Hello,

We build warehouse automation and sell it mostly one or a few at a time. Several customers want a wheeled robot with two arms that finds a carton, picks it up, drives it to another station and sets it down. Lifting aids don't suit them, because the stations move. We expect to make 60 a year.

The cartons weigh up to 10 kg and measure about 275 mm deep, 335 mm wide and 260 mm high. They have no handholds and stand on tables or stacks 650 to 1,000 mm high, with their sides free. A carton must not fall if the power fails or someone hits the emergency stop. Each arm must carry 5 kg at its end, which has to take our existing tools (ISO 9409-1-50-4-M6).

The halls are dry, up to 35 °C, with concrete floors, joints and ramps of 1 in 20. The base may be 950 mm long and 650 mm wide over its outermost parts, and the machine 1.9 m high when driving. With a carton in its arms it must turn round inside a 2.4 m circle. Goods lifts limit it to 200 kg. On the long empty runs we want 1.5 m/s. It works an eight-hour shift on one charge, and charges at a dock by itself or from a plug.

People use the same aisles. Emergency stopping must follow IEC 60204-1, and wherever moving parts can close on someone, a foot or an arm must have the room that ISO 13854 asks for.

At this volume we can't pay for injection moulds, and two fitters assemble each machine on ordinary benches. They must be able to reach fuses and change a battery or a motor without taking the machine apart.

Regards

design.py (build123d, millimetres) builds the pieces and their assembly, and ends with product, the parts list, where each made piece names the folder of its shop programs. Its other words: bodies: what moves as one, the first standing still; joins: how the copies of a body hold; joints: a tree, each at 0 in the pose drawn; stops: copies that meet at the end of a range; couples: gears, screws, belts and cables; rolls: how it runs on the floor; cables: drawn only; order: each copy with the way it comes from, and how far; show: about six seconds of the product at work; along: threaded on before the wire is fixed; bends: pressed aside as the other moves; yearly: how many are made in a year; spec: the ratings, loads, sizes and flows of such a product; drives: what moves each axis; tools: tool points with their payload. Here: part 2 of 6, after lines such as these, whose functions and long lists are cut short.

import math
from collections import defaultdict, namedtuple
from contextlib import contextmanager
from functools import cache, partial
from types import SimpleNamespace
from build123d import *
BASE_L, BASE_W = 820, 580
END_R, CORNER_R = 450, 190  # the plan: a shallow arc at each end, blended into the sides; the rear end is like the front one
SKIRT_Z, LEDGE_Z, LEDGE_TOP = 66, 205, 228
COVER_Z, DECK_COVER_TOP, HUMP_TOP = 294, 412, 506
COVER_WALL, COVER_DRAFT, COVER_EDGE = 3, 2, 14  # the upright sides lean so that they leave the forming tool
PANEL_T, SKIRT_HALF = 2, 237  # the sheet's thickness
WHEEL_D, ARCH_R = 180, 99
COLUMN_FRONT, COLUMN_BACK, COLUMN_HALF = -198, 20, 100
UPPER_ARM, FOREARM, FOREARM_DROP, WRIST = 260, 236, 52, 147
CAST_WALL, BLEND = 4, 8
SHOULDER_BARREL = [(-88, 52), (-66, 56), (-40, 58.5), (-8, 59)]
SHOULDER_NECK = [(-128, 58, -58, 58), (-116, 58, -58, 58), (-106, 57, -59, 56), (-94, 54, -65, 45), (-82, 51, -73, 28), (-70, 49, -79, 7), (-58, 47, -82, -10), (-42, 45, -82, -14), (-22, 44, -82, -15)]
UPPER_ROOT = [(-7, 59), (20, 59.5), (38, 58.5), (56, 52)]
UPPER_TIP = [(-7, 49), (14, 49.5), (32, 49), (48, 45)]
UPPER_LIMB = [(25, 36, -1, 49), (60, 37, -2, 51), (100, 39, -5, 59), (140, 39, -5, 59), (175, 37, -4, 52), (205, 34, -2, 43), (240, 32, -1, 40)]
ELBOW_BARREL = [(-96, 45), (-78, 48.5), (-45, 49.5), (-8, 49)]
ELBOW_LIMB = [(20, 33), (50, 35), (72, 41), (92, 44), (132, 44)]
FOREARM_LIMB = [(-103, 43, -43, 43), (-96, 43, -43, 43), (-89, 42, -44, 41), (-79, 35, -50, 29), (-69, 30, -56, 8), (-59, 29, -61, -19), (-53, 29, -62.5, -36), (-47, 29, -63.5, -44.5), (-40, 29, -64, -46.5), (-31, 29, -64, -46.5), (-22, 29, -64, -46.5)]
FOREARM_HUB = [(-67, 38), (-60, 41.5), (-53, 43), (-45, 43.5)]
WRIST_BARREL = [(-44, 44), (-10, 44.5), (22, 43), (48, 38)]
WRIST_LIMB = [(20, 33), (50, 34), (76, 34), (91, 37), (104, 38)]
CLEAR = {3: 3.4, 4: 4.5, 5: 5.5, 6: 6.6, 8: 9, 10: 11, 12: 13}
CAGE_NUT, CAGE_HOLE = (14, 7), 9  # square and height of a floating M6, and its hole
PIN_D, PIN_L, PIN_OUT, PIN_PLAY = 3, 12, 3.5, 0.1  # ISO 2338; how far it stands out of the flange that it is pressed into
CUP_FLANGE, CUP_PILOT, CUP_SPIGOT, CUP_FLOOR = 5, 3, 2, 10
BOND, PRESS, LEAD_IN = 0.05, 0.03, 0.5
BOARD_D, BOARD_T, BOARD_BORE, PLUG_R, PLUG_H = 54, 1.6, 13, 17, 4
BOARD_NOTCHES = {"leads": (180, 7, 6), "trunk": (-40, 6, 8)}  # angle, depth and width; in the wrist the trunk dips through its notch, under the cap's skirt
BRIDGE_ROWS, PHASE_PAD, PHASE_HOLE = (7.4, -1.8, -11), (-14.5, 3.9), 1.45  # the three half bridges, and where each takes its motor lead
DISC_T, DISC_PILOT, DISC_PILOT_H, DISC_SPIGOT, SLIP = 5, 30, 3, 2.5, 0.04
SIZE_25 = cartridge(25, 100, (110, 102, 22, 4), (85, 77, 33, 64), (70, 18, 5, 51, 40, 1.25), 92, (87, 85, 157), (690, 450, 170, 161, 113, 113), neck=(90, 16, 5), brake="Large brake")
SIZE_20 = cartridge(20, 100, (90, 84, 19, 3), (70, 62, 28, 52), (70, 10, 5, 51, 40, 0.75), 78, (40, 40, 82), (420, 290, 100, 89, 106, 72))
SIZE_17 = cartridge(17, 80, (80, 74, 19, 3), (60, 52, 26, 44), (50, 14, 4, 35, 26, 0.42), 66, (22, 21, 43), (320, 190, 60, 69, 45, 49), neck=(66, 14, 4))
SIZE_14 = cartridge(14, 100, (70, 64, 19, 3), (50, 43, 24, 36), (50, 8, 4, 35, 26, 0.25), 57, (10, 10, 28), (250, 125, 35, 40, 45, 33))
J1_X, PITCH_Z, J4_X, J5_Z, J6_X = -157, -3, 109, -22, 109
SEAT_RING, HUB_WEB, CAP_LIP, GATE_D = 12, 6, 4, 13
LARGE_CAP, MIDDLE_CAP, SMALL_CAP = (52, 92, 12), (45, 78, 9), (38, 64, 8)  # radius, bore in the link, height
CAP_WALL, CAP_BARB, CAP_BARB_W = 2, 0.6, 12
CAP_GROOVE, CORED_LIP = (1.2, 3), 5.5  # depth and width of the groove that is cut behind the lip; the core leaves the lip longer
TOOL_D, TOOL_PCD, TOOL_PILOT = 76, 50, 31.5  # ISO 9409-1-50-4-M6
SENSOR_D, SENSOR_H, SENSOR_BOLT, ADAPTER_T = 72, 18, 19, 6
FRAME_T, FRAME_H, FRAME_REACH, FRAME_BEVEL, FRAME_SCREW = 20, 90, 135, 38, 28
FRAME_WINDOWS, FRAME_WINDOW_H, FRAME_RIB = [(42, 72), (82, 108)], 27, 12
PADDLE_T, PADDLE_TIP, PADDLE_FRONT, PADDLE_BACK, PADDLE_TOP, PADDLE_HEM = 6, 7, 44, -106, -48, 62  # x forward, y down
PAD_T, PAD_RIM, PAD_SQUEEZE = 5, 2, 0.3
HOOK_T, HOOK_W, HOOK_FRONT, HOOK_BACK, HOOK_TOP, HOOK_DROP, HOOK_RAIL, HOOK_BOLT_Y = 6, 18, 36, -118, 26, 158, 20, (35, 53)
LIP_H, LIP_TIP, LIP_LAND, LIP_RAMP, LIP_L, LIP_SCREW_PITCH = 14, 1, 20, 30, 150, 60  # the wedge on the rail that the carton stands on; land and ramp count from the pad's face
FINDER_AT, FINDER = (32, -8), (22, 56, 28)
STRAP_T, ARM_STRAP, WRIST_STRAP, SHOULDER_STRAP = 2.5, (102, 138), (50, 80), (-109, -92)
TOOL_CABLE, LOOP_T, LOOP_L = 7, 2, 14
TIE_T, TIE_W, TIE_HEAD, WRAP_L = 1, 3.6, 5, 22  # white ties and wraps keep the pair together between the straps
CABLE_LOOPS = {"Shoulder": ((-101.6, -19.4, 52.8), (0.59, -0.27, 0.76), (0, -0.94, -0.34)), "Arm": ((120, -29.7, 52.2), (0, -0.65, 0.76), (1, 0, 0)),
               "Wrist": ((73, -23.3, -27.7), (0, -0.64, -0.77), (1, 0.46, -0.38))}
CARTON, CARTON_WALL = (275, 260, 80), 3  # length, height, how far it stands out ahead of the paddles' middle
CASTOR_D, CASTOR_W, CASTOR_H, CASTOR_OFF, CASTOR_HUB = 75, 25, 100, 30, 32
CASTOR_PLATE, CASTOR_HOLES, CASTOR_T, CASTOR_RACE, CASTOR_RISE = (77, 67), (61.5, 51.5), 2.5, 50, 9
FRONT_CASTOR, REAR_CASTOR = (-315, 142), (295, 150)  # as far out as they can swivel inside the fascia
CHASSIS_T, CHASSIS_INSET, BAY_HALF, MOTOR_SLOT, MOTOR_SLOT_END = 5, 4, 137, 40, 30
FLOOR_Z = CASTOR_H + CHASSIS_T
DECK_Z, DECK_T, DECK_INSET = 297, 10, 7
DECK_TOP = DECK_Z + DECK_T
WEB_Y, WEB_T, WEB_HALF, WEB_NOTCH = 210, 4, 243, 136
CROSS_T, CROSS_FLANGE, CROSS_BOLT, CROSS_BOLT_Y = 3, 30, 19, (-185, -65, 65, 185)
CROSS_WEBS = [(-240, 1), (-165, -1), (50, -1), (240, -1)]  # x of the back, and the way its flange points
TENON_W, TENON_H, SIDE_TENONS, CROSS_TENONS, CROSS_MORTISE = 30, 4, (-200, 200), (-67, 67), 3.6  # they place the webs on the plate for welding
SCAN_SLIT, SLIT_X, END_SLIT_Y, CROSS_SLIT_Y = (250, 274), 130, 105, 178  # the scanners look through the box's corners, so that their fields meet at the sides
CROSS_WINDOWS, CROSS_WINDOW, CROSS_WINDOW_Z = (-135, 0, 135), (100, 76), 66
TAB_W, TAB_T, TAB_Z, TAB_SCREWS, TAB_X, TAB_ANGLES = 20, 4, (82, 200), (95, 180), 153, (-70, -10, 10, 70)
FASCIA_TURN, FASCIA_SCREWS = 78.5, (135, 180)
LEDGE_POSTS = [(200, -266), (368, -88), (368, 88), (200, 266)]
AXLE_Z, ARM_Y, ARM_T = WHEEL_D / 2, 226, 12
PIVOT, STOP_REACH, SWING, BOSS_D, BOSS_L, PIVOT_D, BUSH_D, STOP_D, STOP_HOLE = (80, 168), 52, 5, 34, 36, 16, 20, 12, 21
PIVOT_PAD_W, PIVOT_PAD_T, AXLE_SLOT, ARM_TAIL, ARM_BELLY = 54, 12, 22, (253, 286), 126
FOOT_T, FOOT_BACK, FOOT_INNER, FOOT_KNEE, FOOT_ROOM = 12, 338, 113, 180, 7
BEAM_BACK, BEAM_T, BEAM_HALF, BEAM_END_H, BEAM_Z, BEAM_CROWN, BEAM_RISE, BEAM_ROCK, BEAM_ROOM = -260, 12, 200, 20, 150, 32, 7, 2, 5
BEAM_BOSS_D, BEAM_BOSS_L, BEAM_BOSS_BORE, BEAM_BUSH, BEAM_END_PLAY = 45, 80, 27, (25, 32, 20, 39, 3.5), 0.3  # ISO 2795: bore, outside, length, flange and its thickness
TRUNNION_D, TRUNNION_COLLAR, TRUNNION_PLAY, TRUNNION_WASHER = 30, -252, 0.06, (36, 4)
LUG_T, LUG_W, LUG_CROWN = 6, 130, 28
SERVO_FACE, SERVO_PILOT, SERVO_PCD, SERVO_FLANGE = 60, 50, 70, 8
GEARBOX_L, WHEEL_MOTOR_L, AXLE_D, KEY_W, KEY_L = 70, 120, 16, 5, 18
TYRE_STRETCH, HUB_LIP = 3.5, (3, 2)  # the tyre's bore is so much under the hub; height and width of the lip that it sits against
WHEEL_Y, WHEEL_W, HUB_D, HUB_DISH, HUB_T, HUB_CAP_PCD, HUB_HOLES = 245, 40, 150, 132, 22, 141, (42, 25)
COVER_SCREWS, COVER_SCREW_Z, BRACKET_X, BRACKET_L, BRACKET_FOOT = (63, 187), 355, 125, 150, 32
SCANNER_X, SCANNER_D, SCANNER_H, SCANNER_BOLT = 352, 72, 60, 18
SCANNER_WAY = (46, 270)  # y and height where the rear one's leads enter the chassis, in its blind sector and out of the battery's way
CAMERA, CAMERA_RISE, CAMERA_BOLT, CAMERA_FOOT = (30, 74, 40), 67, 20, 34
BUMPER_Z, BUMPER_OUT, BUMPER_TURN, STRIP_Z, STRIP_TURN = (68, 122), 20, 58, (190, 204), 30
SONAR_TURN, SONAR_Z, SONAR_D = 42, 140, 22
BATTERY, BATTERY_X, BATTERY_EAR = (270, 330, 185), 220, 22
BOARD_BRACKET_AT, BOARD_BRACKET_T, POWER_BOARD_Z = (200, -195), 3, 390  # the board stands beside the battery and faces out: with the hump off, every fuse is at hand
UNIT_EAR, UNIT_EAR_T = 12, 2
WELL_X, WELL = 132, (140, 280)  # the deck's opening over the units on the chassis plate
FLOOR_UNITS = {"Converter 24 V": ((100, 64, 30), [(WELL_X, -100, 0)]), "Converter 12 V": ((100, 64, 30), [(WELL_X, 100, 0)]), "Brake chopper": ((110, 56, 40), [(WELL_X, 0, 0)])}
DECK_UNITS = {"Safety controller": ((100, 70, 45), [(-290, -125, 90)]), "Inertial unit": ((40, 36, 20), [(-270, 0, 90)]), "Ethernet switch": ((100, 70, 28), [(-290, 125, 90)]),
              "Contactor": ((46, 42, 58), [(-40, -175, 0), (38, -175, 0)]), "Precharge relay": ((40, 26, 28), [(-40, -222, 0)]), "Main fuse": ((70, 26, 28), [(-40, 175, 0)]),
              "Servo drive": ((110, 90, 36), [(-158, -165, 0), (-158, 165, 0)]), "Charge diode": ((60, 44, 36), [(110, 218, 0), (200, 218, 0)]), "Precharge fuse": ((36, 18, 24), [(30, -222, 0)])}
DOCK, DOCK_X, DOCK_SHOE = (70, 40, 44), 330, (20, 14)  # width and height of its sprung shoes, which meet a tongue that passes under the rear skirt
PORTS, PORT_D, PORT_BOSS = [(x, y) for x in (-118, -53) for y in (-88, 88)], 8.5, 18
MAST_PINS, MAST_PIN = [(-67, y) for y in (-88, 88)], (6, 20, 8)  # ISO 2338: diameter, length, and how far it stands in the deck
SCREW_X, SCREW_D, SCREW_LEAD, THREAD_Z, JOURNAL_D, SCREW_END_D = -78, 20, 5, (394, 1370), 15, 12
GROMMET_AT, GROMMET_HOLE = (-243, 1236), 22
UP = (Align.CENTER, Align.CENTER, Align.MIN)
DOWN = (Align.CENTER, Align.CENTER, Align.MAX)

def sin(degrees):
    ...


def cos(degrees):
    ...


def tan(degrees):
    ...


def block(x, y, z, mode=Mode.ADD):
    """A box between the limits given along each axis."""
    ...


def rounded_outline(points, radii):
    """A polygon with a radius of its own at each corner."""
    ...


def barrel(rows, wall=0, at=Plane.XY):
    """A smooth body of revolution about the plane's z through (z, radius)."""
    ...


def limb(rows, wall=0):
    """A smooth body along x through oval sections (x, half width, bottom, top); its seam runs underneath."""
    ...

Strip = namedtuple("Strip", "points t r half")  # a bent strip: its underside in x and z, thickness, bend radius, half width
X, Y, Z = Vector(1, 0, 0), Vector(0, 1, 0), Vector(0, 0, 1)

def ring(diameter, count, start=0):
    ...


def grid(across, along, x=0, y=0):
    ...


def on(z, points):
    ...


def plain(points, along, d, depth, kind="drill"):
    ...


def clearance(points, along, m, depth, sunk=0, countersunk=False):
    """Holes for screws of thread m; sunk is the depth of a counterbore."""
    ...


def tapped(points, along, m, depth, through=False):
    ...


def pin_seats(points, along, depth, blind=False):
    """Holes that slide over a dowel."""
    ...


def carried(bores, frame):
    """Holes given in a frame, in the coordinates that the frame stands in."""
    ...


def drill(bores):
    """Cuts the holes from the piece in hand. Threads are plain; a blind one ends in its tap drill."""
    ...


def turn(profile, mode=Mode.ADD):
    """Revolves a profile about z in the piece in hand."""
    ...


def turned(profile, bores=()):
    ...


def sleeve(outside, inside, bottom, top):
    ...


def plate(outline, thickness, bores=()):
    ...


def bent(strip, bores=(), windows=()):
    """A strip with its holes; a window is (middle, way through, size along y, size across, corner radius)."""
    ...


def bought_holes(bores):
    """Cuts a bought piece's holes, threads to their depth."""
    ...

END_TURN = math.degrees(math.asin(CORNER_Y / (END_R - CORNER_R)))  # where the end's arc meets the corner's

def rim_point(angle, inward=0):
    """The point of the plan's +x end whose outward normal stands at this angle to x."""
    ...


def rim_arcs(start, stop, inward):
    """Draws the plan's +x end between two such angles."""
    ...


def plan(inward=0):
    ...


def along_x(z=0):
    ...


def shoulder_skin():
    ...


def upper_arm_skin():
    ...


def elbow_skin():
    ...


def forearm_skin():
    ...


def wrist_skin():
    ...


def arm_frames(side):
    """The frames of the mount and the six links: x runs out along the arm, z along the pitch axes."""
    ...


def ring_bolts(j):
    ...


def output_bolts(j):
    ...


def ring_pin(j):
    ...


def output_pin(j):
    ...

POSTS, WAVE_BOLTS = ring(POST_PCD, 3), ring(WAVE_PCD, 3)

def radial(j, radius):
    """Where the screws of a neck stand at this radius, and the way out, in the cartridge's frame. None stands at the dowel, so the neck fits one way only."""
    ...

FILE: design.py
def joint_board_outline():
    with BuildSketch() as outline:
        Circle(BOARD_D / 2)
        Circle(BOARD_BORE / 2, mode=Mode.SUBTRACT)
        for angle, deep, wide in BOARD_NOTCHES.values():
            with PolarLocations(BOARD_D / 2, 1, angle):
                SlotOverall(2 * deep, wide, mode=Mode.SUBTRACT)
    return outline.sketch


def make_joint_board():
    return plate(joint_board_outline(), BOARD_T, plain(on(0, POSTS), Z, 3.2, BOARD_T) + plain([(PHASE_PAD[0], row + PHASE_PAD[1], 0) for row in BRIDGE_ROWS], Z, PHASE_HOLE, BOARD_T))


# ================================================================ arm links: sand castings, parted on y = 0
# A machined mouth: its face (z points out), the face's radius, (diameter, depth) of each bore, its holes, the bores that locate, and whether a cap snaps into it
Port = namedtuple("Port", "at radius steps holes fits grooved", defaults=(False,))
FORWARD, FLIP = Rot(Y=90), Rot(X=180)
J1_AT, J2_AT, J3_AT = Pos(J1_X, 0, 0) * FORWARD, Pos(0, 0, PITCH_Z), Pos(0, 0, PITCH_Z)
J4_AT, J5_AT, J6_AT = Pos(J4_X, 0, -FOREARM_DROP) * FORWARD, Pos(0, 0, J5_Z) * FLIP, Pos(J6_X, 0, 0) * FORWARD
J3_ON_UPPER_ARM, J4_ON_FOREARM = Pos(UPPER_ARM, 0, 0) * J3_AT, Pos(-FOREARM, 0, FOREARM_DROP) * J4_AT


def seat_port(j, at, radius, nest=0):
    """Takes a cartridge by its ring; nest is how far the ring lies inside the face."""
    steps = [(j.d + 2, nest)] * bool(nest) + [(j.pilot, nest + SEAT_RING + 1)]
    bolts = (SEAT_RING + 1, True) if j.m > 3 else (2 * j.m + 1.5, False)  # a blind M4 would leave no floor under the drill's point
    holes = tapped(on(-CUP_FLANGE, ring_bolts(j)), -Z, j.m, *bolts) + pin_seats(on(-CUP_FLANGE, ring_pin(j)), -Z, PIN_OUT + 1.5, blind=True)
    return Port(at * Pos(0, 0, nest - CUP_FLANGE), radius, steps, carried(holes, at), [j.pilot])


def hub_port(j, at, radius, room, depth):
    """Takes an output disc on a web."""
    return Port(at * Pos(0, 0, j.top + DISC_T - depth) * FLIP, radius, [(room, depth), (DISC_PILOT, depth + HUB_WEB + 1)], [], [DISC_PILOT])


def cap_port(cap, at, hub=None, depth=CAP_LIP + CAP_GROOVE[1]):
    """Takes a cap; over a hub it goes down to the web, where the screws stand."""
    holes = clearance(on(-depth, output_bolts(hub)), -Z, hub.m, HUB_WEB) + pin_seats(on(-depth, output_pin(hub)), -Z, HUB_WEB) if hub else []
    return Port(at, cap[0], [(cap[1], depth)], carried(holes, at), [], grooved=True)


def neck_port(j, at, radius, depth):
    """Slides over a neck flange up to a shoulder; radial screws hold it."""
    d, high, m = j.neck
    holes = [b for p, out in radial(j, radius) for b in clearance([p], -out, m, radius - d / 2 + 1, countersunk=True)]
    return Port(at * Pos(0, 0, j.top + high - depth) * FLIP, radius, [(d, depth), (d - 8, depth + 5)], carried(holes, at), [d])


def web_top(j):
    return j.top + DISC_T + HUB_WEB


SHOULDER_PORTS = [seat_port(SIZE_25, J2_AT, SHOULDER_BARREL[-1][1]), cap_port(LARGE_CAP, Pos(0, 0, SHOULDER_BARREL[0][0]) * FLIP),
                  neck_port(SIZE_25, J1_AT, SHOULDER_NECK[0][1], J1_X + SIZE_25.top + SIZE_25.neck[1] - SHOULDER_NECK[0][0])]
UPPER_ARM_PORTS = [port for j, at, rows, cap in ((SIZE_25, J2_AT, UPPER_ROOT, LARGE_CAP), (SIZE_20, J3_ON_UPPER_ARM, UPPER_TIP, MIDDLE_CAP))
                   for port in (hub_port(j, at, rows[0][1], j.d + 2, PITCH_Z + j.top + DISC_T - rows[0][0]), cap_port(cap, at * Pos(0, 0, rows[-1][0] - PITCH_Z), j, rows[-1][0] - PITCH_Z - web_top(j)))]
ELBOW_PORTS = [seat_port(SIZE_20, J3_AT, ELBOW_BARREL[-1][1]), cap_port(MIDDLE_CAP, Pos(0, 0, ELBOW_BARREL[0][0]) * FLIP),
               seat_port(SIZE_17, J4_AT, ELBOW_LIMB[-1][1], ELBOW_LIMB[-1][0] - J4_X + CUP_FLANGE)]
FOREARM_PORTS = [hub_port(SIZE_17, J5_AT, FOREARM_HUB[-1][1], SIZE_17.out_d + 2, FOREARM_HUB[-1][0] - J5_Z + SIZE_17.top + DISC_T),
                 cap_port(SMALL_CAP, Pos(0, 0, FOREARM_HUB[0][0]) * FLIP, SIZE_17, J5_Z - web_top(SIZE_17) - FOREARM_HUB[0][0]),
                 neck_port(SIZE_17, J4_ON_FOREARM, FOREARM_LIMB[0][1], J4_X - FOREARM + SIZE_17.top + SIZE_17.neck[1] - FOREARM_LIMB[0][0])]
WRIST_PORTS = [seat_port(SIZE_17, J5_AT, WRIST_BARREL[0][1], J5_Z + CUP_FLANGE - WRIST_BARREL[0][0]), cap_port(SMALL_CAP, Pos(0, 0, WRIST_BARREL[-1][0])), seat_port(SIZE_14, J6_AT, WRIST_LIMB[-1][1])]


def clipped(body, x=(-500, 500), z=(-500, 500)):
    with BuildPart() as rest:
        add(body)
        block(x, (-500, 500), z, Mode.INTERSECT)
    return rest.part


def hub_room(cap_at, cap, depth, gate):
    """Under a cap: a relief where the hub is deep enough, and the cable's gate through the web's rim."""
    relief = depth - CORED_LIP - 1.5
    with BuildPart() as room:
        with Locations(cap_at * Pos(0, 0, -CORED_LIP)):
            if relief > 2:
                Cylinder(cap[1] / 2 + 2, relief, align=DOWN)
            with Locations((gate * (cap[1] / 2 - GATE_D / 2 + 1.5), 0, -0.5)):
                Cylinder(GATE_D / 2, depth - CORED_LIP + HUB_WEB + 3, align=DOWN)
    return room.part


@cache
def shoulder_room():
    with BuildPart() as room:
        add(clipped(limb(SHOULDER_NECK, CAST_WALL), x=(SHOULDER_NECK[0][0] + 24, 0)))
        add(clipped(barrel(SHOULDER_BARREL, CAST_WALL), z=(SHOULDER_BARREL[0][0] + CORED_LIP, 0)))
        with Locations((0, 0, PITCH_Z - CUP_FLANGE - SEAT_RING)):
            Cylinder(SIZE_25.d / 2 + 5, SIZE_25.d, align=UP, mode=Mode.SUBTRACT)
    return room.part


@cache
def upper_arm_room():
    with BuildPart() as room:
        add(clipped(limb(UPPER_LIMB, CAST_WALL), x=(SIZE_25.out_d / 2 + 2, UPPER_ARM - SIZE_20.out_d / 2 - 2)))
        for port, cap, gate in ((UPPER_ARM_PORTS[1], LARGE_CAP, 1), (UPPER_ARM_PORTS[3], MIDDLE_CAP, -1)):
            add(hub_room(port.at, cap, port.steps[0][1], gate))
    return room.part


@cache
def elbow_room():
    with BuildPart() as room:
        add(clipped(barrel(ELBOW_LIMB, CAST_WALL, along_x(-FOREARM_DROP)), x=(0, J4_X - CUP_FLANGE - SEAT_RING)))
        add(clipped(barrel(ELBOW_BARREL, CAST_WALL, Plane.XY.rotated((0, 0, 180))), z=(ELBOW_BARREL[0][0] + CORED_LIP, PITCH_Z - CUP_FLANGE - SEAT_RING)))
    return room.part


@cache
def forearm_room():
    with BuildPart() as room:
        add(clipped(limb(FOREARM_LIMB, CAST_WALL + 1.2), x=(FOREARM_LIMB[0][0] + 20, -SMALL_CAP[1] / 2 - 6)))
        block((-SMALL_CAP[1] / 2 - 6.5, 5 - SMALL_CAP[1] / 2), (-6, 6), (-61, -50))  # the cable's way into the hub
        add(hub_room(FOREARM_PORTS[1].at, SMALL_CAP, FOREARM_PORTS[1].steps[0][1], -1))
    return room.part


@cache
def wrist_room():
    start = WRIST_BARREL[0][1] + 1
    with BuildPart() as room:
        add(clipped(barrel(WRIST_BARREL, CAST_WALL, Plane.XY.rotated((0, 0, 180))), z=(J5_Z + CUP_FLANGE + SEAT_RING, WRIST_BARREL[-1][0] - CORED_LIP)))
        add(clipped(barrel(WRIST_LIMB, CAST_WALL, along_x()), x=(start, J6_X - CUP_FLANGE - SEAT_RING)))
        with Locations(Pos(start - 5, 0, 10) * FORWARD):  # from one barrel to the other
            Cylinder(16, 20)
    return room.part


def link(skin, room, ports):
    with BuildPart() as casting:
        add(skin)
        add(room, mode=Mode.SUBTRACT)
        for port in ports:
            for (d, depth), (_, top) in zip(port.steps, [(0, 0), *port.steps]):
                with Locations(port.at * Pos(0, 0, 8)):
                    Cylinder(d / 2, depth + 8, align=DOWN, mode=Mode.SUBTRACT)
                if d in port.fits:
                    with Locations(port.at * Pos(0, 0, -top - LEAD_IN)):
                        Cone(d / 2, d / 2 + 2 * LEAD_IN, 2 * LEAD_IN, align=UP, mode=Mode.SUBTRACT)
            if port.grooved:
                with Locations(port.at * Pos(0, 0, -CAP_LIP)):
                    Cylinder(port.steps[0][0] / 2 + CAP_GROOVE[0], CAP_GROOVE[1], align=DOWN, mode=Mode.SUBTRACT)
        drill([hole for port in ports for hole in port.holes])
    return casting.part


def make_shoulder():
    return link(shoulder_skin(), shoulder_room(), SHOULDER_PORTS)


def make_upper_arm():
    return link(upper_arm_skin(), upper_arm_room(), UPPER_ARM_PORTS)


def make_elbow():
    return link(elbow_skin(), elbow_room(), ELBOW_PORTS)


def make_forearm():
    return link(forearm_skin(), forearm_room(), FOREARM_PORTS)


def make_wrist():
    return link(wrist_skin(), wrist_room(), WRIST_PORTS)


def barb(bore, lip):
    """A tab's tip and outside, in a hole of this radius through a lip under z = 0: a ramp to go in, and one of 45 degrees to be prised off."""
    return [(bore - 1.1, -lip - 2.4), (bore - 0.1, -lip - 2.4), (bore + CAP_BARB, -lip - CAP_BARB - 0.35), (bore + CAP_BARB, -lip - CAP_BARB - 0.1), (bore - 0.1, -lip)]


def tabs(profile, wide):
    """Adds four strips of a turned ring to the piece in hand."""
    with BuildPart() as strips:
        turn(profile)
        with BuildSketch():
            for angle in (-45, 45):
                Rectangle(3 * max(r for r, _ in profile), wide, rotation=angle)
        extrude(amount=max(abs(z) for _, z in profile) + 1, both=True, mode=Mode.INTERSECT)
    add(strips.part)


def make_joint_cap(cap):
    """A dome on a thin skirt, which centres it and gives way behind its four barbs."""
    radius, bore, high = cap[0], cap[1] / 2, cap[2]
    with BuildPart() as dome:
        with BuildSketch(Plane.XZ):
            with BuildLine():
                Spline((radius, 0), (radius - 0.9 * high, 0.78 * high), (0, high), tangents=((-0.35, 1), (-1, 0)))
                Spline((bore + 1, 0.3 * high), (radius - 1.3 * high - 2, 0.82 * high - CAP_WALL), (0, high - CAP_WALL), tangents=((-1, 0.6), (-1, 0)))
                Polyline((radius, 0), (bore + 1, 0), (bore + 1, 0.3 * high))
                Line((0, high), (0, high - CAP_WALL))
            make_face()
        revolve(axis=Axis.Z)
        hook = barb(bore, CAP_LIP)
        turn([(bore - 1.1, 0.3 * high + 2), *hook[:2], (bore - 0.1, 0.3 * high + 1.4)])
        tabs([(bore - 1.1, -CAP_LIP), *hook], CAP_BARB_W)
    return dome.part


def make_strap(rows, span):
    """A hook-and-loop band round a limb."""
    with BuildPart() as strap:
        add(clipped(limb(rows, -STRAP_T), x=span))
        add(limb(rows, -0.05), mode=Mode.SUBTRACT)
    return strap.part


def make_wrist_strap():
    with BuildPart() as strap:
        add(clipped(barrel(WRIST_LIMB, -STRAP_T, along_x()), x=(WRIST_STRAP[0] + BLEND - 4, WRIST_STRAP[1] + 4)))
        add(barrel(WRIST_LIMB, -0.05, along_x()), mode=Mode.SUBTRACT)
    return strap.part


def make_cable_loop():
    """The strap's second turn, round the outside pair, which runs along x; z = 0 on the strap."""
    wide, high = 2 * TOOL_CABLE + 0.8, TOOL_CABLE + 0.4
    with BuildPart() as loop:
        with BuildSketch(Plane.YZ):
            with Locations((0, LOOP_T + high / 2)):
                SlotOverall(wide + 2 * LOOP_T, high + 2 * LOOP_T)
                SlotOverall(wide, high, mode=Mode.SUBTRACT)
        extrude(amount=LOOP_L / 2, both=True)
    return loop.part


def make_cable_wrap(long, head=0):
    """A band round the outside pair, which runs along z; a tie has a head."""
    wide, high = 2 * TOOL_CABLE + 0.4, TOOL_CABLE + 0.2
    with BuildPart() as band:
        with BuildSketch():
            SlotOverall(wide + 2 * TIE_T, high + 2 * TIE_T)
            if head:
                with Locations((wide / 2 + head / 2, 0)):
                    RectangleRounded(head, head, 1)
            SlotOverall(wide, high, mode=Mode.SUBTRACT)
        extrude(amount=long / 2, both=True)
    return band.part


def cable_loop_frame(name, side):
    """In its link's frame; it is drawn a little into the strap."""
    at, out, run = (Vector(x, side * ahead, z) for x, ahead, z in CABLE_LOOPS[name])
    out = out.normalized()
    return Plane(at - out * 0.3, run - out * run.dot(out), out).location


# ================================================================ tool flange and paddle
TOOL_FACE = WRIST - J6_X  # in J6's cartridge
TOOL_WEB = SIZE_14.top + DISC_T
TOOL_BOLTS, SENSOR_BOLTS, TOOL_DOWEL = ring(TOOL_PCD, 4), grid(2 * SENSOR_BOLT, 2 * SENSOR_BOLT), ring(TOOL_PCD, 1, 45)
TOOL_FLANGE_PROFILE = [(SIZE_14.d / 2 + 0.7, 1 - CUP_FLANGE), (TOOL_D / 2, 1 - CUP_FLANGE, 0.4), (TOOL_D / 2, TOOL_FACE, 1.5), (TOOL_PILOT / 2, TOOL_FACE, 0.5), (TOOL_PILOT / 2, TOOL_FACE - 5), (DISC_PILOT / 2, TOOL_FACE - 5),
                       (DISC_PILOT / 2, TOOL_WEB, 0.4), (SIZE_14.d / 2 + 0.7, TOOL_WEB)]
TOOL_FLANGE_HOLES = (clearance(on(TOOL_FACE, output_bolts(SIZE_14)), -Z, 3, TOOL_FACE - TOOL_WEB, sunk=3.5) + tapped(on(TOOL_FACE, TOOL_BOLTS), -Z, 6, TOOL_FACE - TOOL_WEB, through=True)
                     + plain(on(TOOL_FACE, TOOL_DOWEL), -Z, 6, TOOL_FACE - TOOL_WEB, "ream") + pin_seats(on(TOOL_FACE, output_pin(SIZE_14)), -Z, TOOL_FACE - TOOL_WEB))
SENSOR_HOLES, SENSOR_THREADS = clearance(on(SENSOR_H, TOOL_BOLTS), -Z, 6, SENSOR_H, sunk=10), tapped(on(SENSOR_H, SENSOR_BOLTS), -Z, 5, 9)
FRAME_BOLTS = [(-FRAME_SCREW, 0), (FRAME_SCREW, 0)]
ADAPTER_HOLES = clearance(on(ADAPTER_T, SENSOR_BOLTS), -Z, 5, ADAPTER_T) + clearance(on(0, FRAME_BOLTS), Z, 6, ADAPTER_T, countersunk=True)
FRAME_START = SENSOR_H + ADAPTER_T
BEVEL_AT = Plane((FRAME_REACH, 0, 0), (cos(FRAME_BEVEL), -sin(FRAME_BEVEL), 0), (sin(FRAME_BEVEL), cos(FRAME_BEVEL), 0)).location
PADDLE_BOLTS = [(-5, -FRAME_SCREW), (-5, FRAME_SCREW)]
FRAME_HOLES = tapped([(FRAME_START, 0, z) for z, _ in FRAME_BOLTS], X, 6, 12) + carried(tapped(on(0, PADDLE_BOLTS), -Z, 5, 20, through=True), BEVEL_AT)
FRAME_POCKETS = [((a + b) / 2, side * (FRAME_RIB + FRAME_WINDOW_H) / 2, b - a, FRAME_WINDOW_H) for a, b in FRAME_WINDOWS for side in (-1, 1)]
FINDER_BOLTS = [(FINDER_AT[0], FINDER_AT[1] + k * 20) for k in (-1, 1)]
FINDER_THREADS = tapped(on(0, [(0, -20), (0, 20)]), -Z, 5, 12)
HOOK_BOLTS = [(HOOK_FRONT - HOOK_W / 2, y) for y in HOOK_BOLT_Y]
LIP_AT, LIP_SCREWS = ((HOOK_FRONT + HOOK_BACK) / 2, HOOK_DROP - LIP_H / 2), (-LIP_SCREW_PITCH, 0, LIP_SCREW_PITCH)
HOOK_HOLES = clearance(on(0, HOOK_BOLTS), Z, 5, HOOK_T) + clearance([(LIP_AT[0] + x, LIP_AT[1], 0) for x in LIP_SCREWS], Z, 4, HOOK_T)
LIP_HOLES = tapped([(x, 0, 0) for x in LIP_SCREWS], Z, 4, 12)


def make_tool_flange():
    return turned(TOOL_FLANGE_PROFILE, TOOL_FLANGE_HOLES)


def make_force_sensor():
    with BuildPart() as sensor:
        turn([(0, -4), ((TOOL_PILOT - SLIP) / 2, -4, 0.5), ((TOOL_PILOT - SLIP) / 2, 0), (SENSOR_D / 2, 0, 0.5), (SENSOR_D / 2, 8), (SENSOR_D / 2 - 1, 8), (SENSOR_D / 2 - 1, 9), (SENSOR_D / 2, 9), (SENSOR_D / 2, SENSOR_H, 0.5), (0, SENSOR_H)])
        with Locations(*on(0, TOOL_DOWEL)):
            Cylinder(2.98, 5, align=DOWN)
        bought_holes(SENSOR_HOLES + SENSOR_THREADS)
    return sensor.part


def adapter_outline():
    with BuildSketch() as outline:
        Circle(SENSOR_D / 2 + 2)
    return outline.sketch


def make_paddle_adapter():
    return plate(adapter_outline(), ADAPTER_T, ADAPTER_HOLES)


def make_paddle_frame():
    """A windowed bar along the tool's axis, mitred to the paddle."""
    with BuildPart() as frame:
        block((FRAME_START, FRAME_REACH + FRAME_T), (-FRAME_T / 2, FRAME_T / 2), (-FRAME_H / 2, FRAME_H / 2))
        split(bisect_by=Plane(BEVEL_AT), keep=Keep.BOTTOM)
        for x, z, long, high in FRAME_POCKETS:
            with BuildSketch(Plane.XZ):
                with Locations((x, z)):
                    RectangleRounded(long, high, 4.5)
            extrude(amount=FRAME_T, both=True, mode=Mode.SUBTRACT)
        drill(FRAME_HOLES)
    return frame.part


def paddle_outline(hand):
    return bar_outline((PADDLE_BACK, PADDLE_FRONT), sorted((hand * PADDLE_TOP, hand * PADDLE_HEM)), 8)


def paddle_bolts(hand):
    """The frame's screws, the finder's and the hook's, on the paddle, which is tipped against the frame."""
    tipped = [(Rot(Z=PADDLE_TIP) * Pos(x, y)).position for x, y in PADDLE_BOLTS]
    return [(p.X, hand * p.Y) for p in tipped] + [(x, hand * y) for x, y in FINDER_BOLTS + HOOK_BOLTS]


def paddle_holes(hand):
    return clearance(on(PADDLE_T, paddle_bolts(hand)), -Z, 5, PADDLE_T, countersunk=True)


def make_right_paddle():
    return plate(paddle_outline(1), PADDLE_T, paddle_holes(1))


def make_left_paddle():
    with BuildPart() as paddle:
        add(mirror(make_right_paddle(), about=Plane.XZ, mode=Mode.PRIVATE))
    return paddle.part


def hook_outline():
    """A leg that hangs from the paddle's front corner, and a rail along the carton's lower edge."""
    leg, rail = HOOK_FRONT - HOOK_W, HOOK_DROP - HOOK_RAIL
    points = [(HOOK_FRONT, HOOK_TOP), (HOOK_FRONT, HOOK_DROP), (HOOK_BACK, HOOK_DROP), (HOOK_BACK, rail), (leg, rail), (leg, HOOK_TOP)]
    return rounded_outline(points, (6, 2, 2, 2, 6, 6))


def make_paddle_hook():
    return plate(hook_outline(), HOOK_T, HOOK_HOLES)


def lip_section():
    """In y and z, from the rail inward: a flat sole, a ramp that lifts the carton off its stack, and a land that carries it."""
    land = PADDLE_T + PAD_T + LIP_LAND
    return [(-LIP_H / 2, 0), (LIP_H / 2, 0), (LIP_H / 2, land + LIP_RAMP), (LIP_H / 2 - LIP_TIP, land + LIP_RAMP), (-LIP_H / 2, land)]


def make_paddle_lip():
    with BuildPart() as lip:
        with BuildSketch(Plane.YZ):
            Polygon(*lip_section(), align=None)
        extrude(amount=LIP_L / 2, both=True)
        drill(LIP_HOLES)
    return lip.part


def pad_outline():
    with BuildSketch() as outline:
        RectangleRounded(PADDLE_FRONT - PADDLE_BACK - 2 * PAD_RIM, PADDLE_HEM - PADDLE_TOP - 2 * PAD_RIM, 6)
    return outline.sketch


def make_friction_pad():
    return plate(pad_outline(), PAD_T)


def make_carton_finder():
    with BuildPart() as finder:
        Box(*FINDER, align=DOWN)
        fillet(finder.edges().filter_by(Axis.Z), 3)
        with Locations(Pos(FINDER[0] / 2, 0, -FINDER[2] / 2) * FORWARD):
            Cylinder(8, 3)  # lens
        bought_holes(FINDER_THREADS)
    return finder.part


def paddle_frame(tool, side):
    """The paddle's own frame on the tool's: z toward the carton."""
    return tool * Rot(X=90 - 90 * side) * BEVEL_AT * Rot(Z=-side * PADDLE_TIP)


def make_carton():
    """What the robot carries, in the right paddle's frame."""
    face, floor = PADDLE_T + PAD_T - PAD_SQUEEZE, HOOK_DROP - LIP_H
    wide = 2 * (paddle_frame(arm_frames(1)[6], 1).position.Y - face)
    with BuildPart() as carton:
        limits = (CARTON[2] - CARTON[0], CARTON[2]), (floor - CARTON[1], floor), (face, face + wide)
        block(*limits)
        fillet(carton.edges(), CARTON_WALL)
        block(*((low + CARTON_WALL, high - CARTON_WALL) for low, high in limits), Mode.SUBTRACT)
    return carton.part


# ================================================================ chassis
def tab_frames():
    """Where the panels' tabs stand: on the panel's inside, z pointing out, y up."""
    places = [((x, side * (BASE_W / 2 - PANEL_T)), 90 * side) for x in (-TAB_X, TAB_X) for side in (-1, 1)]
    for angle in TAB_ANGLES:
        x, y = rim_point(angle, PANEL_T + TAB_W ** 2 / 8 / ((END_R if abs(angle) < END_TURN else CORNER_R) - PANEL_T))
        places += [((x, y), angle), ((-x, -y), angle + 180)]
    return [outward(p, angle) for p, angle in places]


def outward(point, angle):
    return Plane((*point, 0), (-sin(angle), cos(angle), 0), (cos(angle), sin(angle), 0)).location


def unit_bolts(size, x=0, y=0, angle=0):
    reach = (size[0] + UNIT_EAR) / 2
    return [(x + k * reach * cos(angle), y + k * reach * sin(angle)) for k in (-1, 1)]


def units_bolts(units):
    return [p for size, places in units.values() for place in places for p in unit_bolts(size, *place)]


CAMERA_BACK = BASE_L / 2 + 1 - CAMERA[0]
CAMERA_FOOT_BOLTS = [(CAMERA_BACK - CAMERA_FOOT + 10, y) for y in (-CAMERA_BOLT, CAMERA_BOLT)]
DOCK_BOLTS = unit_bolts(DOCK, DOCK_X, 0, 90)

DOCK_LEAD = (DOCK_X - 45, 0)
HAND_HOLES, HAND_HOLE = [(-100, -125), (-100, 125)], (90, 110, 20)  # to the plugs of the three motors
BEAM_FOOT_Y = [FRONT_CASTOR[1] + k * CASTOR_PLATE[1] / 2 for k in (-1, 1)]
ROCKER_WINDOW = [(ARM_TAIL[0] - FOOT_ROOM, FOOT_INNER - FOOT_ROOM), (FOOT_BACK + FOOT_ROOM, FOOT_INNER - FOOT_ROOM), (FOOT_BACK + FOOT_ROOM, FOOT_KNEE + FOOT_ROOM),
                 (ARM_TAIL[1] + FOOT_ROOM, ARM_Y + ARM_T + FOOT_ROOM), (ARM_TAIL[0] - FOOT_ROOM, ARM_Y + ARM_T + FOOT_ROOM)]


def both_ends(points):
    return [*points, *((-x, -y) for x, y in points)]


def chassis_outline():
    with BuildSketch() as outline:
        add(plan(CHASSIS_INSET))
        for side in (-1, 1):
            with Locations((0, side * BASE_W / 2)):  # wheel bay, and the slot that the gear motor swings in
                RectangleRounded(2 * BAY_HALF, BASE_W - 2 * (WEB_Y + WEB_T + 4), 6, mode=Mode.SUBTRACT)
                RectangleRounded(2 * MOTOR_SLOT, BASE_W - 2 * MOTOR_SLOT_END, 6, mode=Mode.SUBTRACT)
            add(rounded_outline([(x, side * y) for x, y in ROCKER_WINDOW][::side], (6,) * 5), mode=Mode.SUBTRACT)
            notch = sorted(side * (y + k * BEAM_ROOM) for y, k in zip(BEAM_FOOT_Y, (-1, 1)))  # the front axle slides in through these
            add(bar_outline((-BASE_L, BEAM_BACK + BEAM_ROOM), notch, 4), mode=Mode.SUBTRACT)
            with Locations(*[(x, side * (WEB_Y + WEB_T / 2)) for x in SIDE_TENONS]):
                Rectangle(TENON_W + 0.3, WEB_T + 0.3, mode=Mode.SUBTRACT)
        with Locations(*[(x + way * CROSS_T / 2, y) for x, way in CROSS_WEBS for y in CROSS_TENONS]):
            Rectangle(CROSS_MORTISE, TENON_W + 2, mode=Mode.SUBTRACT)
        for tab in tab_frames():
            way = Plane(tab).z_dir
            with Locations(Location((tab.position.X, tab.position.Y), math.degrees(math.atan2(way.Y, way.X)))):
                Rectangle(2 * TAB_T, TAB_W + 0.3, mode=Mode.SUBTRACT)
        with Locations((SCREW_X, 0)):  # the lift's motor comes out downward
            RectangleRounded(SERVO_FACE + 8, SERVO_FACE + 32, 6, mode=Mode.SUBTRACT)
        with Locations(*HAND_HOLES):
            RectangleRounded(*HAND_HOLE, mode=Mode.SUBTRACT)
        with Locations(DOCK_LEAD):
            Circle(GROMMET_HOLE / 2, mode=Mode.SUBTRACT)
    return outline.sketch


CHASSIS_HOLES = tapped(on(CHASSIS_T, both_ends(LEDGE_POSTS) + both_ends(CAMERA_FOOT_BOLTS) + units_bolts(FLOOR_UNITS) + DOCK_BOLTS), -Z, 4, CHASSIS_T, through=True)


def make_chassis_plate():
    return plate(chassis_outline(), CHASSIS_T, CHASSIS_HOLES)


def side_web_outline():
    """In x and height above the floor."""
    points = [(-WEB_HALF, FLOOR_Z), (-MOTOR_SLOT, FLOOR_Z), (-MOTOR_SLOT, WEB_NOTCH), (MOTOR_SLOT, WEB_NOTCH), (MOTOR_SLOT, FLOOR_Z), (WEB_HALF, FLOOR_Z), (WEB_HALF, DECK_Z - 1), (-WEB_HALF, DECK_Z - 1)]
    with BuildSketch() as outline:
        add(rounded_outline(points, (0, 0, 8, 8, 0, 0, 0, 0)))
        with Locations(*[(x, FLOOR_Z) for x in SIDE_TENONS]):
            Rectangle(TENON_W, 2 * TENON_H)
        for x in ((-BASE_L, -SLIT_X), (SLIT_X, BASE_L)):
            add(bar_outline(x, SCAN_SLIT, 6), mode=Mode.SUBTRACT)
    return outline.sketch


STOP_AT = (PIVOT[0] + STOP_REACH, PIVOT[1])
SIDE_WEB_HOLES = plain(on(WEB_T, [PIVOT]), -Z, 12.2, WEB_T) + plain(on(WEB_T, [STOP_AT]), -Z, 10.2, WEB_T)


def make_side_web():
    return plate(side_web_outline(), WEB_T, SIDE_WEB_HOLES)


PIVOT_PAD_HOLES = tapped(on(PIVOT_PAD_T, [PIVOT]), -Z, 12, PIVOT_PAD_T, through=True) + tapped(on(PIVOT_PAD_T, [STOP_AT]), -Z, 10, PIVOT_PAD_T, through=True)


def pivot_pad_outline():
    half = PIVOT_PAD_W / 2
    return bar_outline((PIVOT[0] - half, STOP_AT[0] + half), (PIVOT[1] - half, PIVOT[1] + half), 20)


def make_pivot_pad():
    """Behind the side web: it takes the threads of pivot and stop, and spreads the wheel's moment."""
    return plate(pivot_pad_outline(), PIVOT_PAD_T, PIVOT_PAD_HOLES)


CROSS_H = DECK_Z - FLOOR_Z
CROSS_WEB = Strip([(CROSS_FLANGE, CROSS_H), (0, CROSS_H), (0, -TENON_H)], CROSS_T, CROSS_T, WEB_Y)
CROSS_WEB_HOLES = plain([(CROSS_BOLT, y, CROSS_H) for y in CROSS_BOLT_Y], -Z, CAGE_HOLE, CROSS_T)

END_WEB_HOLES = CROSS_WEB_HOLES + plain([(0, -SCANNER_WAY[0], SCANNER_WAY[1] - FLOOR_Z)], X, GROMMET_HOLE, CROSS_T)


def cross_web_windows(slit):
    """Its three windows, the scanners' slits from this y outward, and the gaps between its tenons."""
    edges = [-WEB_Y - 5, *(y + k * TENON_W / 2 for y in CROSS_TENONS for k in (-1, 1)), WEB_Y + 5]
    return ([((0, y, CROSS_WINDOW_Z), X, *CROSS_WINDOW, 15) for y in CROSS_WINDOWS]
            + [((0, side * WEB_Y, sum(SCAN_SLIT) / 2 - FLOOR_Z), X, 2 * (WEB_Y - slit), SCAN_SLIT[1] - SCAN_SLIT[0], 6) for side in (-1, 1)]
            + [((0, (a + b) / 2, -0.75 * TENON_H), X, b - a, 1.5 * TENON_H, 0.5) for a, b in zip(edges[::2], edges[1::2])])


def make_cross_web():
    return bent(CROSS_WEB, CROSS_WEB_HOLES, cross_web_windows(CROSS_SLIT_Y))


def make_end_web():
    return bent(CROSS_WEB, END_WEB_HOLES, cross_web_windows(END_SLIT_Y))


def bar_outline(x, y, corner=2):
    with BuildSketch() as outline:
        with Locations((sum(x) / 2, sum(y) / 2)):
            RectangleRounded(x[1] - x[0], y[1] - y[0], corner)
    return outline.sketch


def panel_tab_outline():
    return bar_outline((-TAB_W / 2, TAB_W / 2), TAB_Z)


PANEL_TAB_HOLES = tapped(on(TAB_T, [(0, z) for z in sorted({*TAB_SCREWS, *FASCIA_SCREWS})]), -Z, 4, TAB_T, through=True)


def make_panel_tab():
    return plate(panel_tab_outline(), TAB_T, PANEL_TAB_HOLES)


SERVO_BOLT_RING = ring(SERVO_PCD, 4, 45)
DECK_BOLTS = [(x + way * CROSS_BOLT, y) for x, way in CROSS_WEBS for y in CROSS_BOLT_Y]
LIFT_MOTOR_BOLTS = [(SCREW_X + x, y) for x, y in SERVO_BOLT_RING]
BATTERY_BOLTS = grid(BATTERY[0] - 120, BATTERY[1] + BATTERY_EAR)
SCANNER_BOLTS = [(SCANNER_X + x, 0) for x in (-SCANNER_BOLT, SCANNER_BOLT)]
BRACKET_Y = BASE_W / 2 - COVER_WALL / cos(COVER_DRAFT) - (DECK_TOP - COVER_Z) * tan(COVER_DRAFT)  # the cover's inside, at the deck
BRACKET_FOOT_BOLTS = [(x + k * 50, side * (BRACKET_Y - BRACKET_FOOT + 10)) for x in (-BRACKET_X, BRACKET_X) for k in (-1, 1) for side in (-1, 1)]
FRONT_FOOT_BOLTS = [(COLUMN_FRONT - 22, y) for y in (-30, 30)]
BOARD_BRACKET_BOLTS = [(BOARD_BRACKET_AT[0] + k * 50, BOARD_BRACKET_AT[1] - BRACKET_FOOT + 10) for k in (-1, 1)]
DECK_WAYS = [(-15, 0, 44, 70), (-122, 28, 26, 26), (-15, -130, 90, 30), (-15, 130, 90, 30), (-322, 52, 24, 24), (102, -186, 44, 34), (-92, 66, 36, 24)]  # x, y and size of the cables' ways


def deck_outline():
    with BuildSketch() as outline:
        add(plan(DECK_INSET))
        with Locations((SCREW_X, 0)):
            Circle(SERVO_PILOT / 2 + 0.15, mode=Mode.SUBTRACT)
        for x, y, long, wide in DECK_WAYS:
            with Locations((x, y)):
                RectangleRounded(long, wide, 8, mode=Mode.SUBTRACT)
        with Locations((WELL_X, 0)):  # with the battery out, the converters and the chopper lie open
            RectangleRounded(*WELL, 12, mode=Mode.SUBTRACT)
    return outline.sketch


DECK_HOLES = (clearance(on(DECK_T, DECK_BOLTS), -Z, 6, DECK_T, countersunk=True) + clearance(on(DECK_T, PORTS), -Z, 10, DECK_T) + tapped(on(DECK_T, LIFT_MOTOR_BOLTS), -Z, 5, DECK_T, through=True)
              + plain(on(DECK_T, MAST_PINS), -Z, MAST_PIN[0] + 2 * PIN_PLAY, DECK_T)
              + clearance(on(DECK_T, both_ends(SCANNER_BOLTS)), -Z, 4, DECK_T, countersunk=True) + tapped(on(DECK_T, [(BATTERY_X + x, y) for x, y in BATTERY_BOLTS]), -Z, 6, DECK_T, through=True)
              + tapped(on(DECK_T, BRACKET_FOOT_BOLTS + FRONT_FOOT_BOLTS + BOARD_BRACKET_BOLTS + units_bolts(DECK_UNITS) + [(-x, y) for x, y in CAMERA_FOOT_BOLTS]), -Z, 4, DECK_T, through=True))


def make_deck():
    return plate(deck_outline(), DECK_T, DECK_HOLES)


# ================================================================ wheel units; y across the robot is z here
AXLE_BOLTS = [(x, AXLE_Z + y) for x, y in SERVO_BOLT_RING]
SWING_ARM_HOLES = clearance(on(ARM_T, AXLE_BOLTS), -Z, 5, ARM_T)
FOOT_HOLES = tapped(on(FOOT_T, grid(*CASTOR_HOLES, *REAR_CASTOR)), -Z, 8, FOOT_T, through=True)


def swing_arm_outline():
    """The rocker: gear motor in front of the pivot, stop behind it, and a tail that dips through the chassis plate to the castor's foot."""
    (x, z), (heel, toe), head, ear = PIVOT, ARM_TAIL, SERVO_FACE / 2 + 12, BOSS_D / 2 + 10
    points = [(-head, AXLE_Z - head), (head, AXLE_Z - head), (head, ARM_BELLY - 10), (x + 20, z - ear), (STOP_AT[0] + ear, z - ear), (heel, ARM_BELLY), (heel, CASTOR_H), (toe, CASTOR_H), (toe, ARM_BELLY + 26),
              (STOP_AT[0] + 10, z + ear), (x - ear, z + ear), (0, AXLE_Z + head), (-head, AXLE_Z + head)]
    with BuildSketch() as outline:
        add(rounded_outline(points, (12, 12, 20, 30, 30, 6, 2, 2, 20, 30, 20, 30, 12)))
        for at, d in (((0, AXLE_Z), SERVO_PILOT + 0.3), (PIVOT, BOSS_D + 0.2), (STOP_AT, STOP_HOLE)):
            with Locations(at):
                Circle(d / 2, mode=Mode.SUBTRACT)
        with Locations((0, AXLE_Z - head)):  # the gear motor comes in from below
            Rectangle(AXLE_SLOT, 2 * head, mode=Mode.SUBTRACT)
    return outline.sketch


def castor_foot_outline():
    return rounded_outline([(ARM_TAIL[0], FOOT_INNER), (FOOT_BACK, FOOT_INNER), (FOOT_BACK, FOOT_KNEE), (ARM_TAIL[1] + 12, ARM_Y), (ARM_TAIL[0], ARM_Y)], (6, 6, 10, 6, 0))


def make_castor_foot():
    return plate(castor_foot_outline(), FOOT_T, FOOT_HOLES)


def make_swing_arm():
    return plate(swing_arm_outline(), ARM_T, SWING_ARM_HOLES)


PIVOT_BOSS_PROFILE = [(BUSH_D / 2, 0, 0.5), (BOSS_D / 2, 0, 0.5), (BOSS_D / 2, BOSS_L, 0.5), (BUSH_D / 2, BOSS_L, 0.5)]
WHEEL_HUB_PROFILE = [(AXLE_D / 2, 0, 0.5), (HUB_D / 2 + HUB_LIP[0], 0, 0.4), (HUB_D / 2 + HUB_LIP[0], HUB_LIP[1]), (HUB_D / 2, HUB_LIP[1]), (HUB_D / 2, WHEEL_W, 0.8), (HUB_DISH / 2, WHEEL_W), (HUB_DISH / 2, HUB_T), (AXLE_D / 2, HUB_T)]
HUB_CAP_BOLTS = ring(HUB_CAP_PCD, 3)
WHEEL_HUB_HOLES = plain(on(HUB_T, ring(2 * HUB_HOLES[0], 6)), -Z, HUB_HOLES[1], HUB_T) + tapped(on(WHEEL_W, HUB_CAP_BOLTS), -Z, 3, 7)
HUB_CAP_HOLES = clearance(on(PANEL_T, HUB_CAP_BOLTS), -Z, 3, PANEL_T)
KEYWAY_TO = AXLE_D / 2 + 2.3  # DIN 6885


def make_pivot_boss():
    return turned(PIVOT_BOSS_PROFILE)


def make_pivot_bush():
    return turned([(PIVOT_D / 2 + 0.03, -1.9), (13, -1.9), (13, 0), (BUSH_D / 2, 0), (BUSH_D / 2, 14, 0.4), (PIVOT_D / 2 + 0.03, 14)])


def make_shoulder_screw(d, long, m, thread):
    """ISO 7379; z = 0 at the shoulder's end."""
    with BuildPart() as screw:
        turn([(0, -thread), (m / 2, -thread, 0.8), (m / 2, 0), (d / 2, 0), (d / 2, long), (0.75 * d, long), (0.75 * d, long + 0.7 * d, 0.8), (0, long + 0.7 * d)])
        socket(d / 2, long + 0.7 * d, 0.35 * d)
    return screw.part


def make_wheel_hub():
    with BuildPart() as hub:
        turn(WHEEL_HUB_PROFILE)
        block((0, KEYWAY_TO), (-KEY_W / 2, KEY_W / 2), (0, HUB_T), Mode.SUBTRACT)
        drill(WHEEL_HUB_HOLES)
    return hub.part


def make_tyre():
    with BuildPart() as tyre:
        add(sleeve(WHEEL_D, HUB_D - TYRE_STRETCH, HUB_LIP[1], WHEEL_W))
        fillet(tyre.edges().filter_by(GeomType.CIRCLE).group_by(SortBy.RADIUS)[-1], 5)
    return tyre.part


def hub_cap_outline():
    with BuildSketch() as outline:
        Circle(HUB_D / 2 + 6)
    return outline.sketch


def make_hub_cap():
    return plate(hub_cap_outline(), PANEL_T, HUB_CAP_HOLES)


SERVO_THREADS = tapped(on(0, SERVO_BOLT_RING), -Z, 5, 10)
SERVO_HOLES = clearance(on(-SERVO_FLANGE, SERVO_BOLT_RING), Z, 5, SERVO_FLANGE)
AXLE_END = WHEEL_Y - ARM_Y + HUB_T - 0.5
AXLE_THREAD = tapped([(0, 0, AXLE_END)], -Z, 6, 14)


def make_servo_motor(long, gearbox=0):
    """A 60 mm servo with brake and encoder; its face is at z = 0."""
    with BuildPart() as motor:
        Box(SERVO_FACE, SERVO_FACE, long + gearbox, align=DOWN)
        chamfer(motor.edges().filter_by(Axis.Z), 4)
        for z in (gearbox or 12, gearbox + long - 55, gearbox + long - 25):  # joints of flange, brake and encoder
            with Locations((0, 0, -z)):
                Box(SERVO_FACE, SERVO_FACE, 1, mode=Mode.SUBTRACT)
                Cylinder(SERVO_FACE / 2 - 1, 1)
        Cylinder(SERVO_PILOT / 2, 3, align=UP)
        block((-12, 12), (SERVO_FACE / 2, SERVO_FACE / 2 + 12), (10 - long - gearbox, 50 - long - gearbox))  # plugs
        with Locations((0, 0, 3)):
            Cylinder(10.1, 33.2, align=DOWN, mode=Mode.SUBTRACT)
        if not gearbox:  # its corners are relieved for the screws that go through its flange
            with Locations(*on(-SERVO_FLANGE, ring(SERVO_PCD + 10, 4, 45))):
                Cylinder(10.5, long, align=DOWN, mode=Mode.SUBTRACT)
        bought_holes(SERVO_THREADS if gearbox else SERVO_HOLES)
    return motor.part


def make_wheel_axle():
    """The gear motor's keyed output shaft."""
    seat = WHEEL_Y - ARM_Y
    with BuildPart() as axle:
        turn([(0, -30), (10, -30), (10, seat), (AXLE_D / 2, seat), (AXLE_D / 2, AXLE_END, 0.5), (0, AXLE_END)])
        block((AXLE_D / 2 - 3, KEYWAY_TO - 0.3), (-KEY_W / 2, KEY_W / 2), (seat + 2, seat + 2 + KEY_L))
        bought_holes(AXLE_THREAD)
    return axle.part


def make_castor_plate():
    with BuildPart() as top:
        Box(*CASTOR_PLATE, CASTOR_T, align=DOWN)
        fillet(top.edges().filter_by(Axis.Z), 6)
        under = -2 * CASTOR_T - CASTOR_RISE
        turn([(0, -CASTOR_T), (18, -CASTOR_T), (23, -6.5), (5, -6.5), (5, under - 0.2), (7.4, under - 0.2), (4.8, under - 2.6), (0, under - 2.6)])  # upper race and king pin
        drill(plain(on(0, grid(*CASTOR_HOLES)), -Z, 8.2, CASTOR_T))
    return top.part


CASTOR_AXLE = Location((-CASTOR_OFF, 0, CASTOR_D / 2 - CASTOR_H), (90, 0, 0))


def make_castor_fork():
    top = -CASTOR_T - CASTOR_RISE
    with BuildPart() as fork:
        with BuildSketch(Plane.YZ):
            with Locations((0, top - CASTOR_H)):
                RectangleRounded(CASTOR_HUB + 2 * CASTOR_T, 2 * CASTOR_H, 2.5 * CASTOR_T)
                RectangleRounded(CASTOR_HUB, 2 * CASTOR_H - 2 * CASTOR_T, 1.5 * CASTOR_T, mode=Mode.SUBTRACT)
        extrude(amount=2 * CASTOR_D, both=True)
        with BuildSketch(Plane.XZ):
            add(rounded_outline([(CASTOR_RACE / 2, top), (-CASTOR_RACE / 2, top), (-CASTOR_OFF - 14, CASTOR_D / 2 - CASTOR_H - 10), (4 - CASTOR_OFF, CASTOR_D / 2 - CASTOR_H - 10), (CASTOR_RACE / 2, top - CASTOR_RISE)], (0, 0, 8, 8, 0)))
        extrude(amount=CASTOR_D, both=True, mode=Mode.INTERSECT)
        turn([(0, top), (CASTOR_RACE / 2, top), (23, top + 4.8), (0, top + 4.8)])  # lower race
        Cylinder(5.1, 6 * CASTOR_RISE, mode=Mode.SUBTRACT)
        with Locations(CASTOR_AXLE):
            Cylinder(4, CASTOR_HUB + 2 * CASTOR_T + 1)
    return fork.part


def make_castor_wheel():
    with BuildPart() as wheel:
        with Locations(CASTOR_AXLE):
            Cylinder(CASTOR_D / 2, CASTOR_W)
            fillet(wheel.edges().filter_by(GeomType.CIRCLE), 4)
            Cylinder(9, CASTOR_HUB - 0.4)
            Cylinder(4.1, 2 * CASTOR_HUB, mode=Mode.SUBTRACT)
    return wheel.part


# ================================================================ front axle; plates across the robot are drawn in y and height, turned pieces point forward
LUGS_X = (CROSS_WEBS[0][0] - LUG_T, CROSS_WEBS[1][0] - CROSS_T - LUG_T)  # each stands against the front of a web
TRUNNION_BACK = LUGS_X[1] + LUG_T - TRUNNION_COLLAR
BEAM_BOSS_X = TRUNNION_COLLAR - BEAM_END_PLAY / 2 - BEAM_BUSH[4]
JOURNAL_END = BEAM_BOSS_L + 2 * BEAM_BUSH[4] + BEAM_END_PLAY
TRUNNION_PROFILE = [(0, -TRUNNION_BACK), (TRUNNION_D / 2, -TRUNNION_BACK, 1), (TRUNNION_D / 2, 0), ((BEAM_BUSH[0] - TRUNNION_PLAY) / 2, 0), ((BEAM_BUSH[0] - TRUNNION_PLAY) / 2, JOURNAL_END, 1), (0, JOURNAL_END)]
TRUNNION_HOLES = tapped([(0, 0, JOURNAL_END)], -Z, 8, 16)
BEAM_BOSS_PROFILE = [(BEAM_BUSH[1] / 2, 0, 0.5), (BEAM_BOSS_D / 2, 0, 0.5), (BEAM_BOSS_D / 2, BEAM_BOSS_L, 0.5), (BEAM_BUSH[1] / 2, BEAM_BOSS_L, 0.5), (BEAM_BUSH[1] / 2, BEAM_BOSS_L - BEAM_BUSH[2]),
                     (BEAM_BOSS_BORE / 2, BEAM_BOSS_L - BEAM_BUSH[2]), (BEAM_BOSS_BORE / 2, BEAM_BUSH[2]), (BEAM_BUSH[1] / 2, BEAM_BUSH[2])]
BEAM_FOOT_HOLES = tapped(on(FOOT_T, grid(*CASTOR_HOLES)), -Z, 8, FOOT_T, through=True)


def trunnion_lug_outline():
    shoulder, top = LUG_CROWN * 0.7, BEAM_Z + LUG_CROWN
    with BuildSketch() as outline:
        add(rounded_outline([(-LUG_W / 2, FLOOR_Z), (LUG_W / 2, FLOOR_Z), (LUG_W / 2, FLOOR_Z + 20), (shoulder, top), (-shoulder, top), (-LUG_W / 2, FLOOR_Z + 20)], (0, 0, 6, 15, 15, 6)))
        with Locations((0, BEAM_Z)):
            Circle(TRUNNION_D / 2 + 0.15, mode=Mode.SUBTRACT)
    return outline.sketch


def make_trunnion_lug():
    return plate(trunnion_lug_outline(), LUG_T)


def make_trunnion():
    """Welded into both lugs; z = 0 at its shoulder."""
    return turned(TRUNNION_PROFILE, TRUNNION_HOLES)


def axle_beam_outline():
    """A leg dips through the chassis plate to each castor's foot; the ends beyond them are the stops."""
    (inner, outer), under = BEAM_FOOT_Y, FLOOR_Z + BEAM_RISE
    half = [(inner, under), (inner, CASTOR_H), (outer, CASTOR_H), (outer, under), (BEAM_HALF, under), (BEAM_HALF, under + BEAM_END_H), (BEAM_CROWN / 2, BEAM_Z + BEAM_CROWN)]
    radii = (3, 0, 0, 3, 2, 6, 30)
    with BuildSketch() as outline:
        add(rounded_outline(half + [(-y, z) for y, z in half[::-1]], radii + radii[::-1]))
        with Locations((0, BEAM_Z)):
            Circle(BEAM_BOSS_D / 2 + 0.1, mode=Mode.SUBTRACT)
    return outline.sketch


def make_axle_beam():
    return plate(axle_beam_outline(), BEAM_T)


def beam_foot_outline():
    """About the castor's axis; it butts on the beam."""
    front, back, half = -CASTOR_PLATE[0] / 2 - 4, BEAM_BACK - BEAM_T - FRONT_CASTOR[0], CASTOR_PLATE[1] / 2
    return rounded_outline([(front, -half), (back, -half), (back, half), (front, half)], (6, 0, 0, 6))


def make_beam_foot():
    return plate(beam_foot_outline(), FOOT_T, BEAM_FOOT_HOLES)


def make_beam_boss():
    return turned(BEAM_BOSS_PROFILE)


def make_beam_bush():
    """z = 0 under its flange."""
    bore, outside, long, flange, thick = BEAM_BUSH
    return turned([(bore / 2, thick - long, 0.6), (outside / 2, thick - long, 0.6), (outside / 2, 0), (flange / 2, 0), (flange / 2, thick, 0.6), (bore / 2, thick, 0.6)])


# ================================================================ base covers
def skirt_outline():
    with BuildSketch() as outline:
        add(bar_outline((-SKIRT_HALF, SKIRT_HALF), (SKIRT_Z, LEDGE_Z - 1)))
        with Locations((0, AXLE_Z)):
            Circle(ARCH_R, mode=Mode.SUBTRACT)
    return outline.sketch


SKIRT_SCREWS = [(x, z) for x in (-TAB_X, TAB_X) for z in TAB_SCREWS]
SKIRT_HOLES = clearance(on(PANEL_T, SKIRT_SCREWS), -Z, 4, PANEL_T)


def make_side_skirt():
    return plate(skirt_outline(), PANEL_T, SKIRT_HOLES)


def rim_band(start, stop, outer, inner, heights):
    """A band that follows the plan's +x end."""
    with BuildPart() as band:
        with BuildSketch(Plane.XY.offset(heights[0])):
            with BuildLine():
                for inward in (outer, inner):
                    rim_arcs(start, stop, inward)
                for angle in (start, stop):
                    Line(rim_point(angle, outer), rim_point(angle, inner))
            make_face()
        extrude(amount=heights[1] - heights[0], dir=Z)
    return band.part


FASCIA_ROUNDS = [(a, z, CLEAR[4]) for a in TAB_ANGLES for z in FASCIA_SCREWS] + [(k * SONAR_TURN, SONAR_Z, SONAR_D + 0.4) for k in (-1, 1)] + [(k * 50, z, 6) for k in (-1, 1) for z in (sum(STRIP_Z) / 2 - 2, 112)]
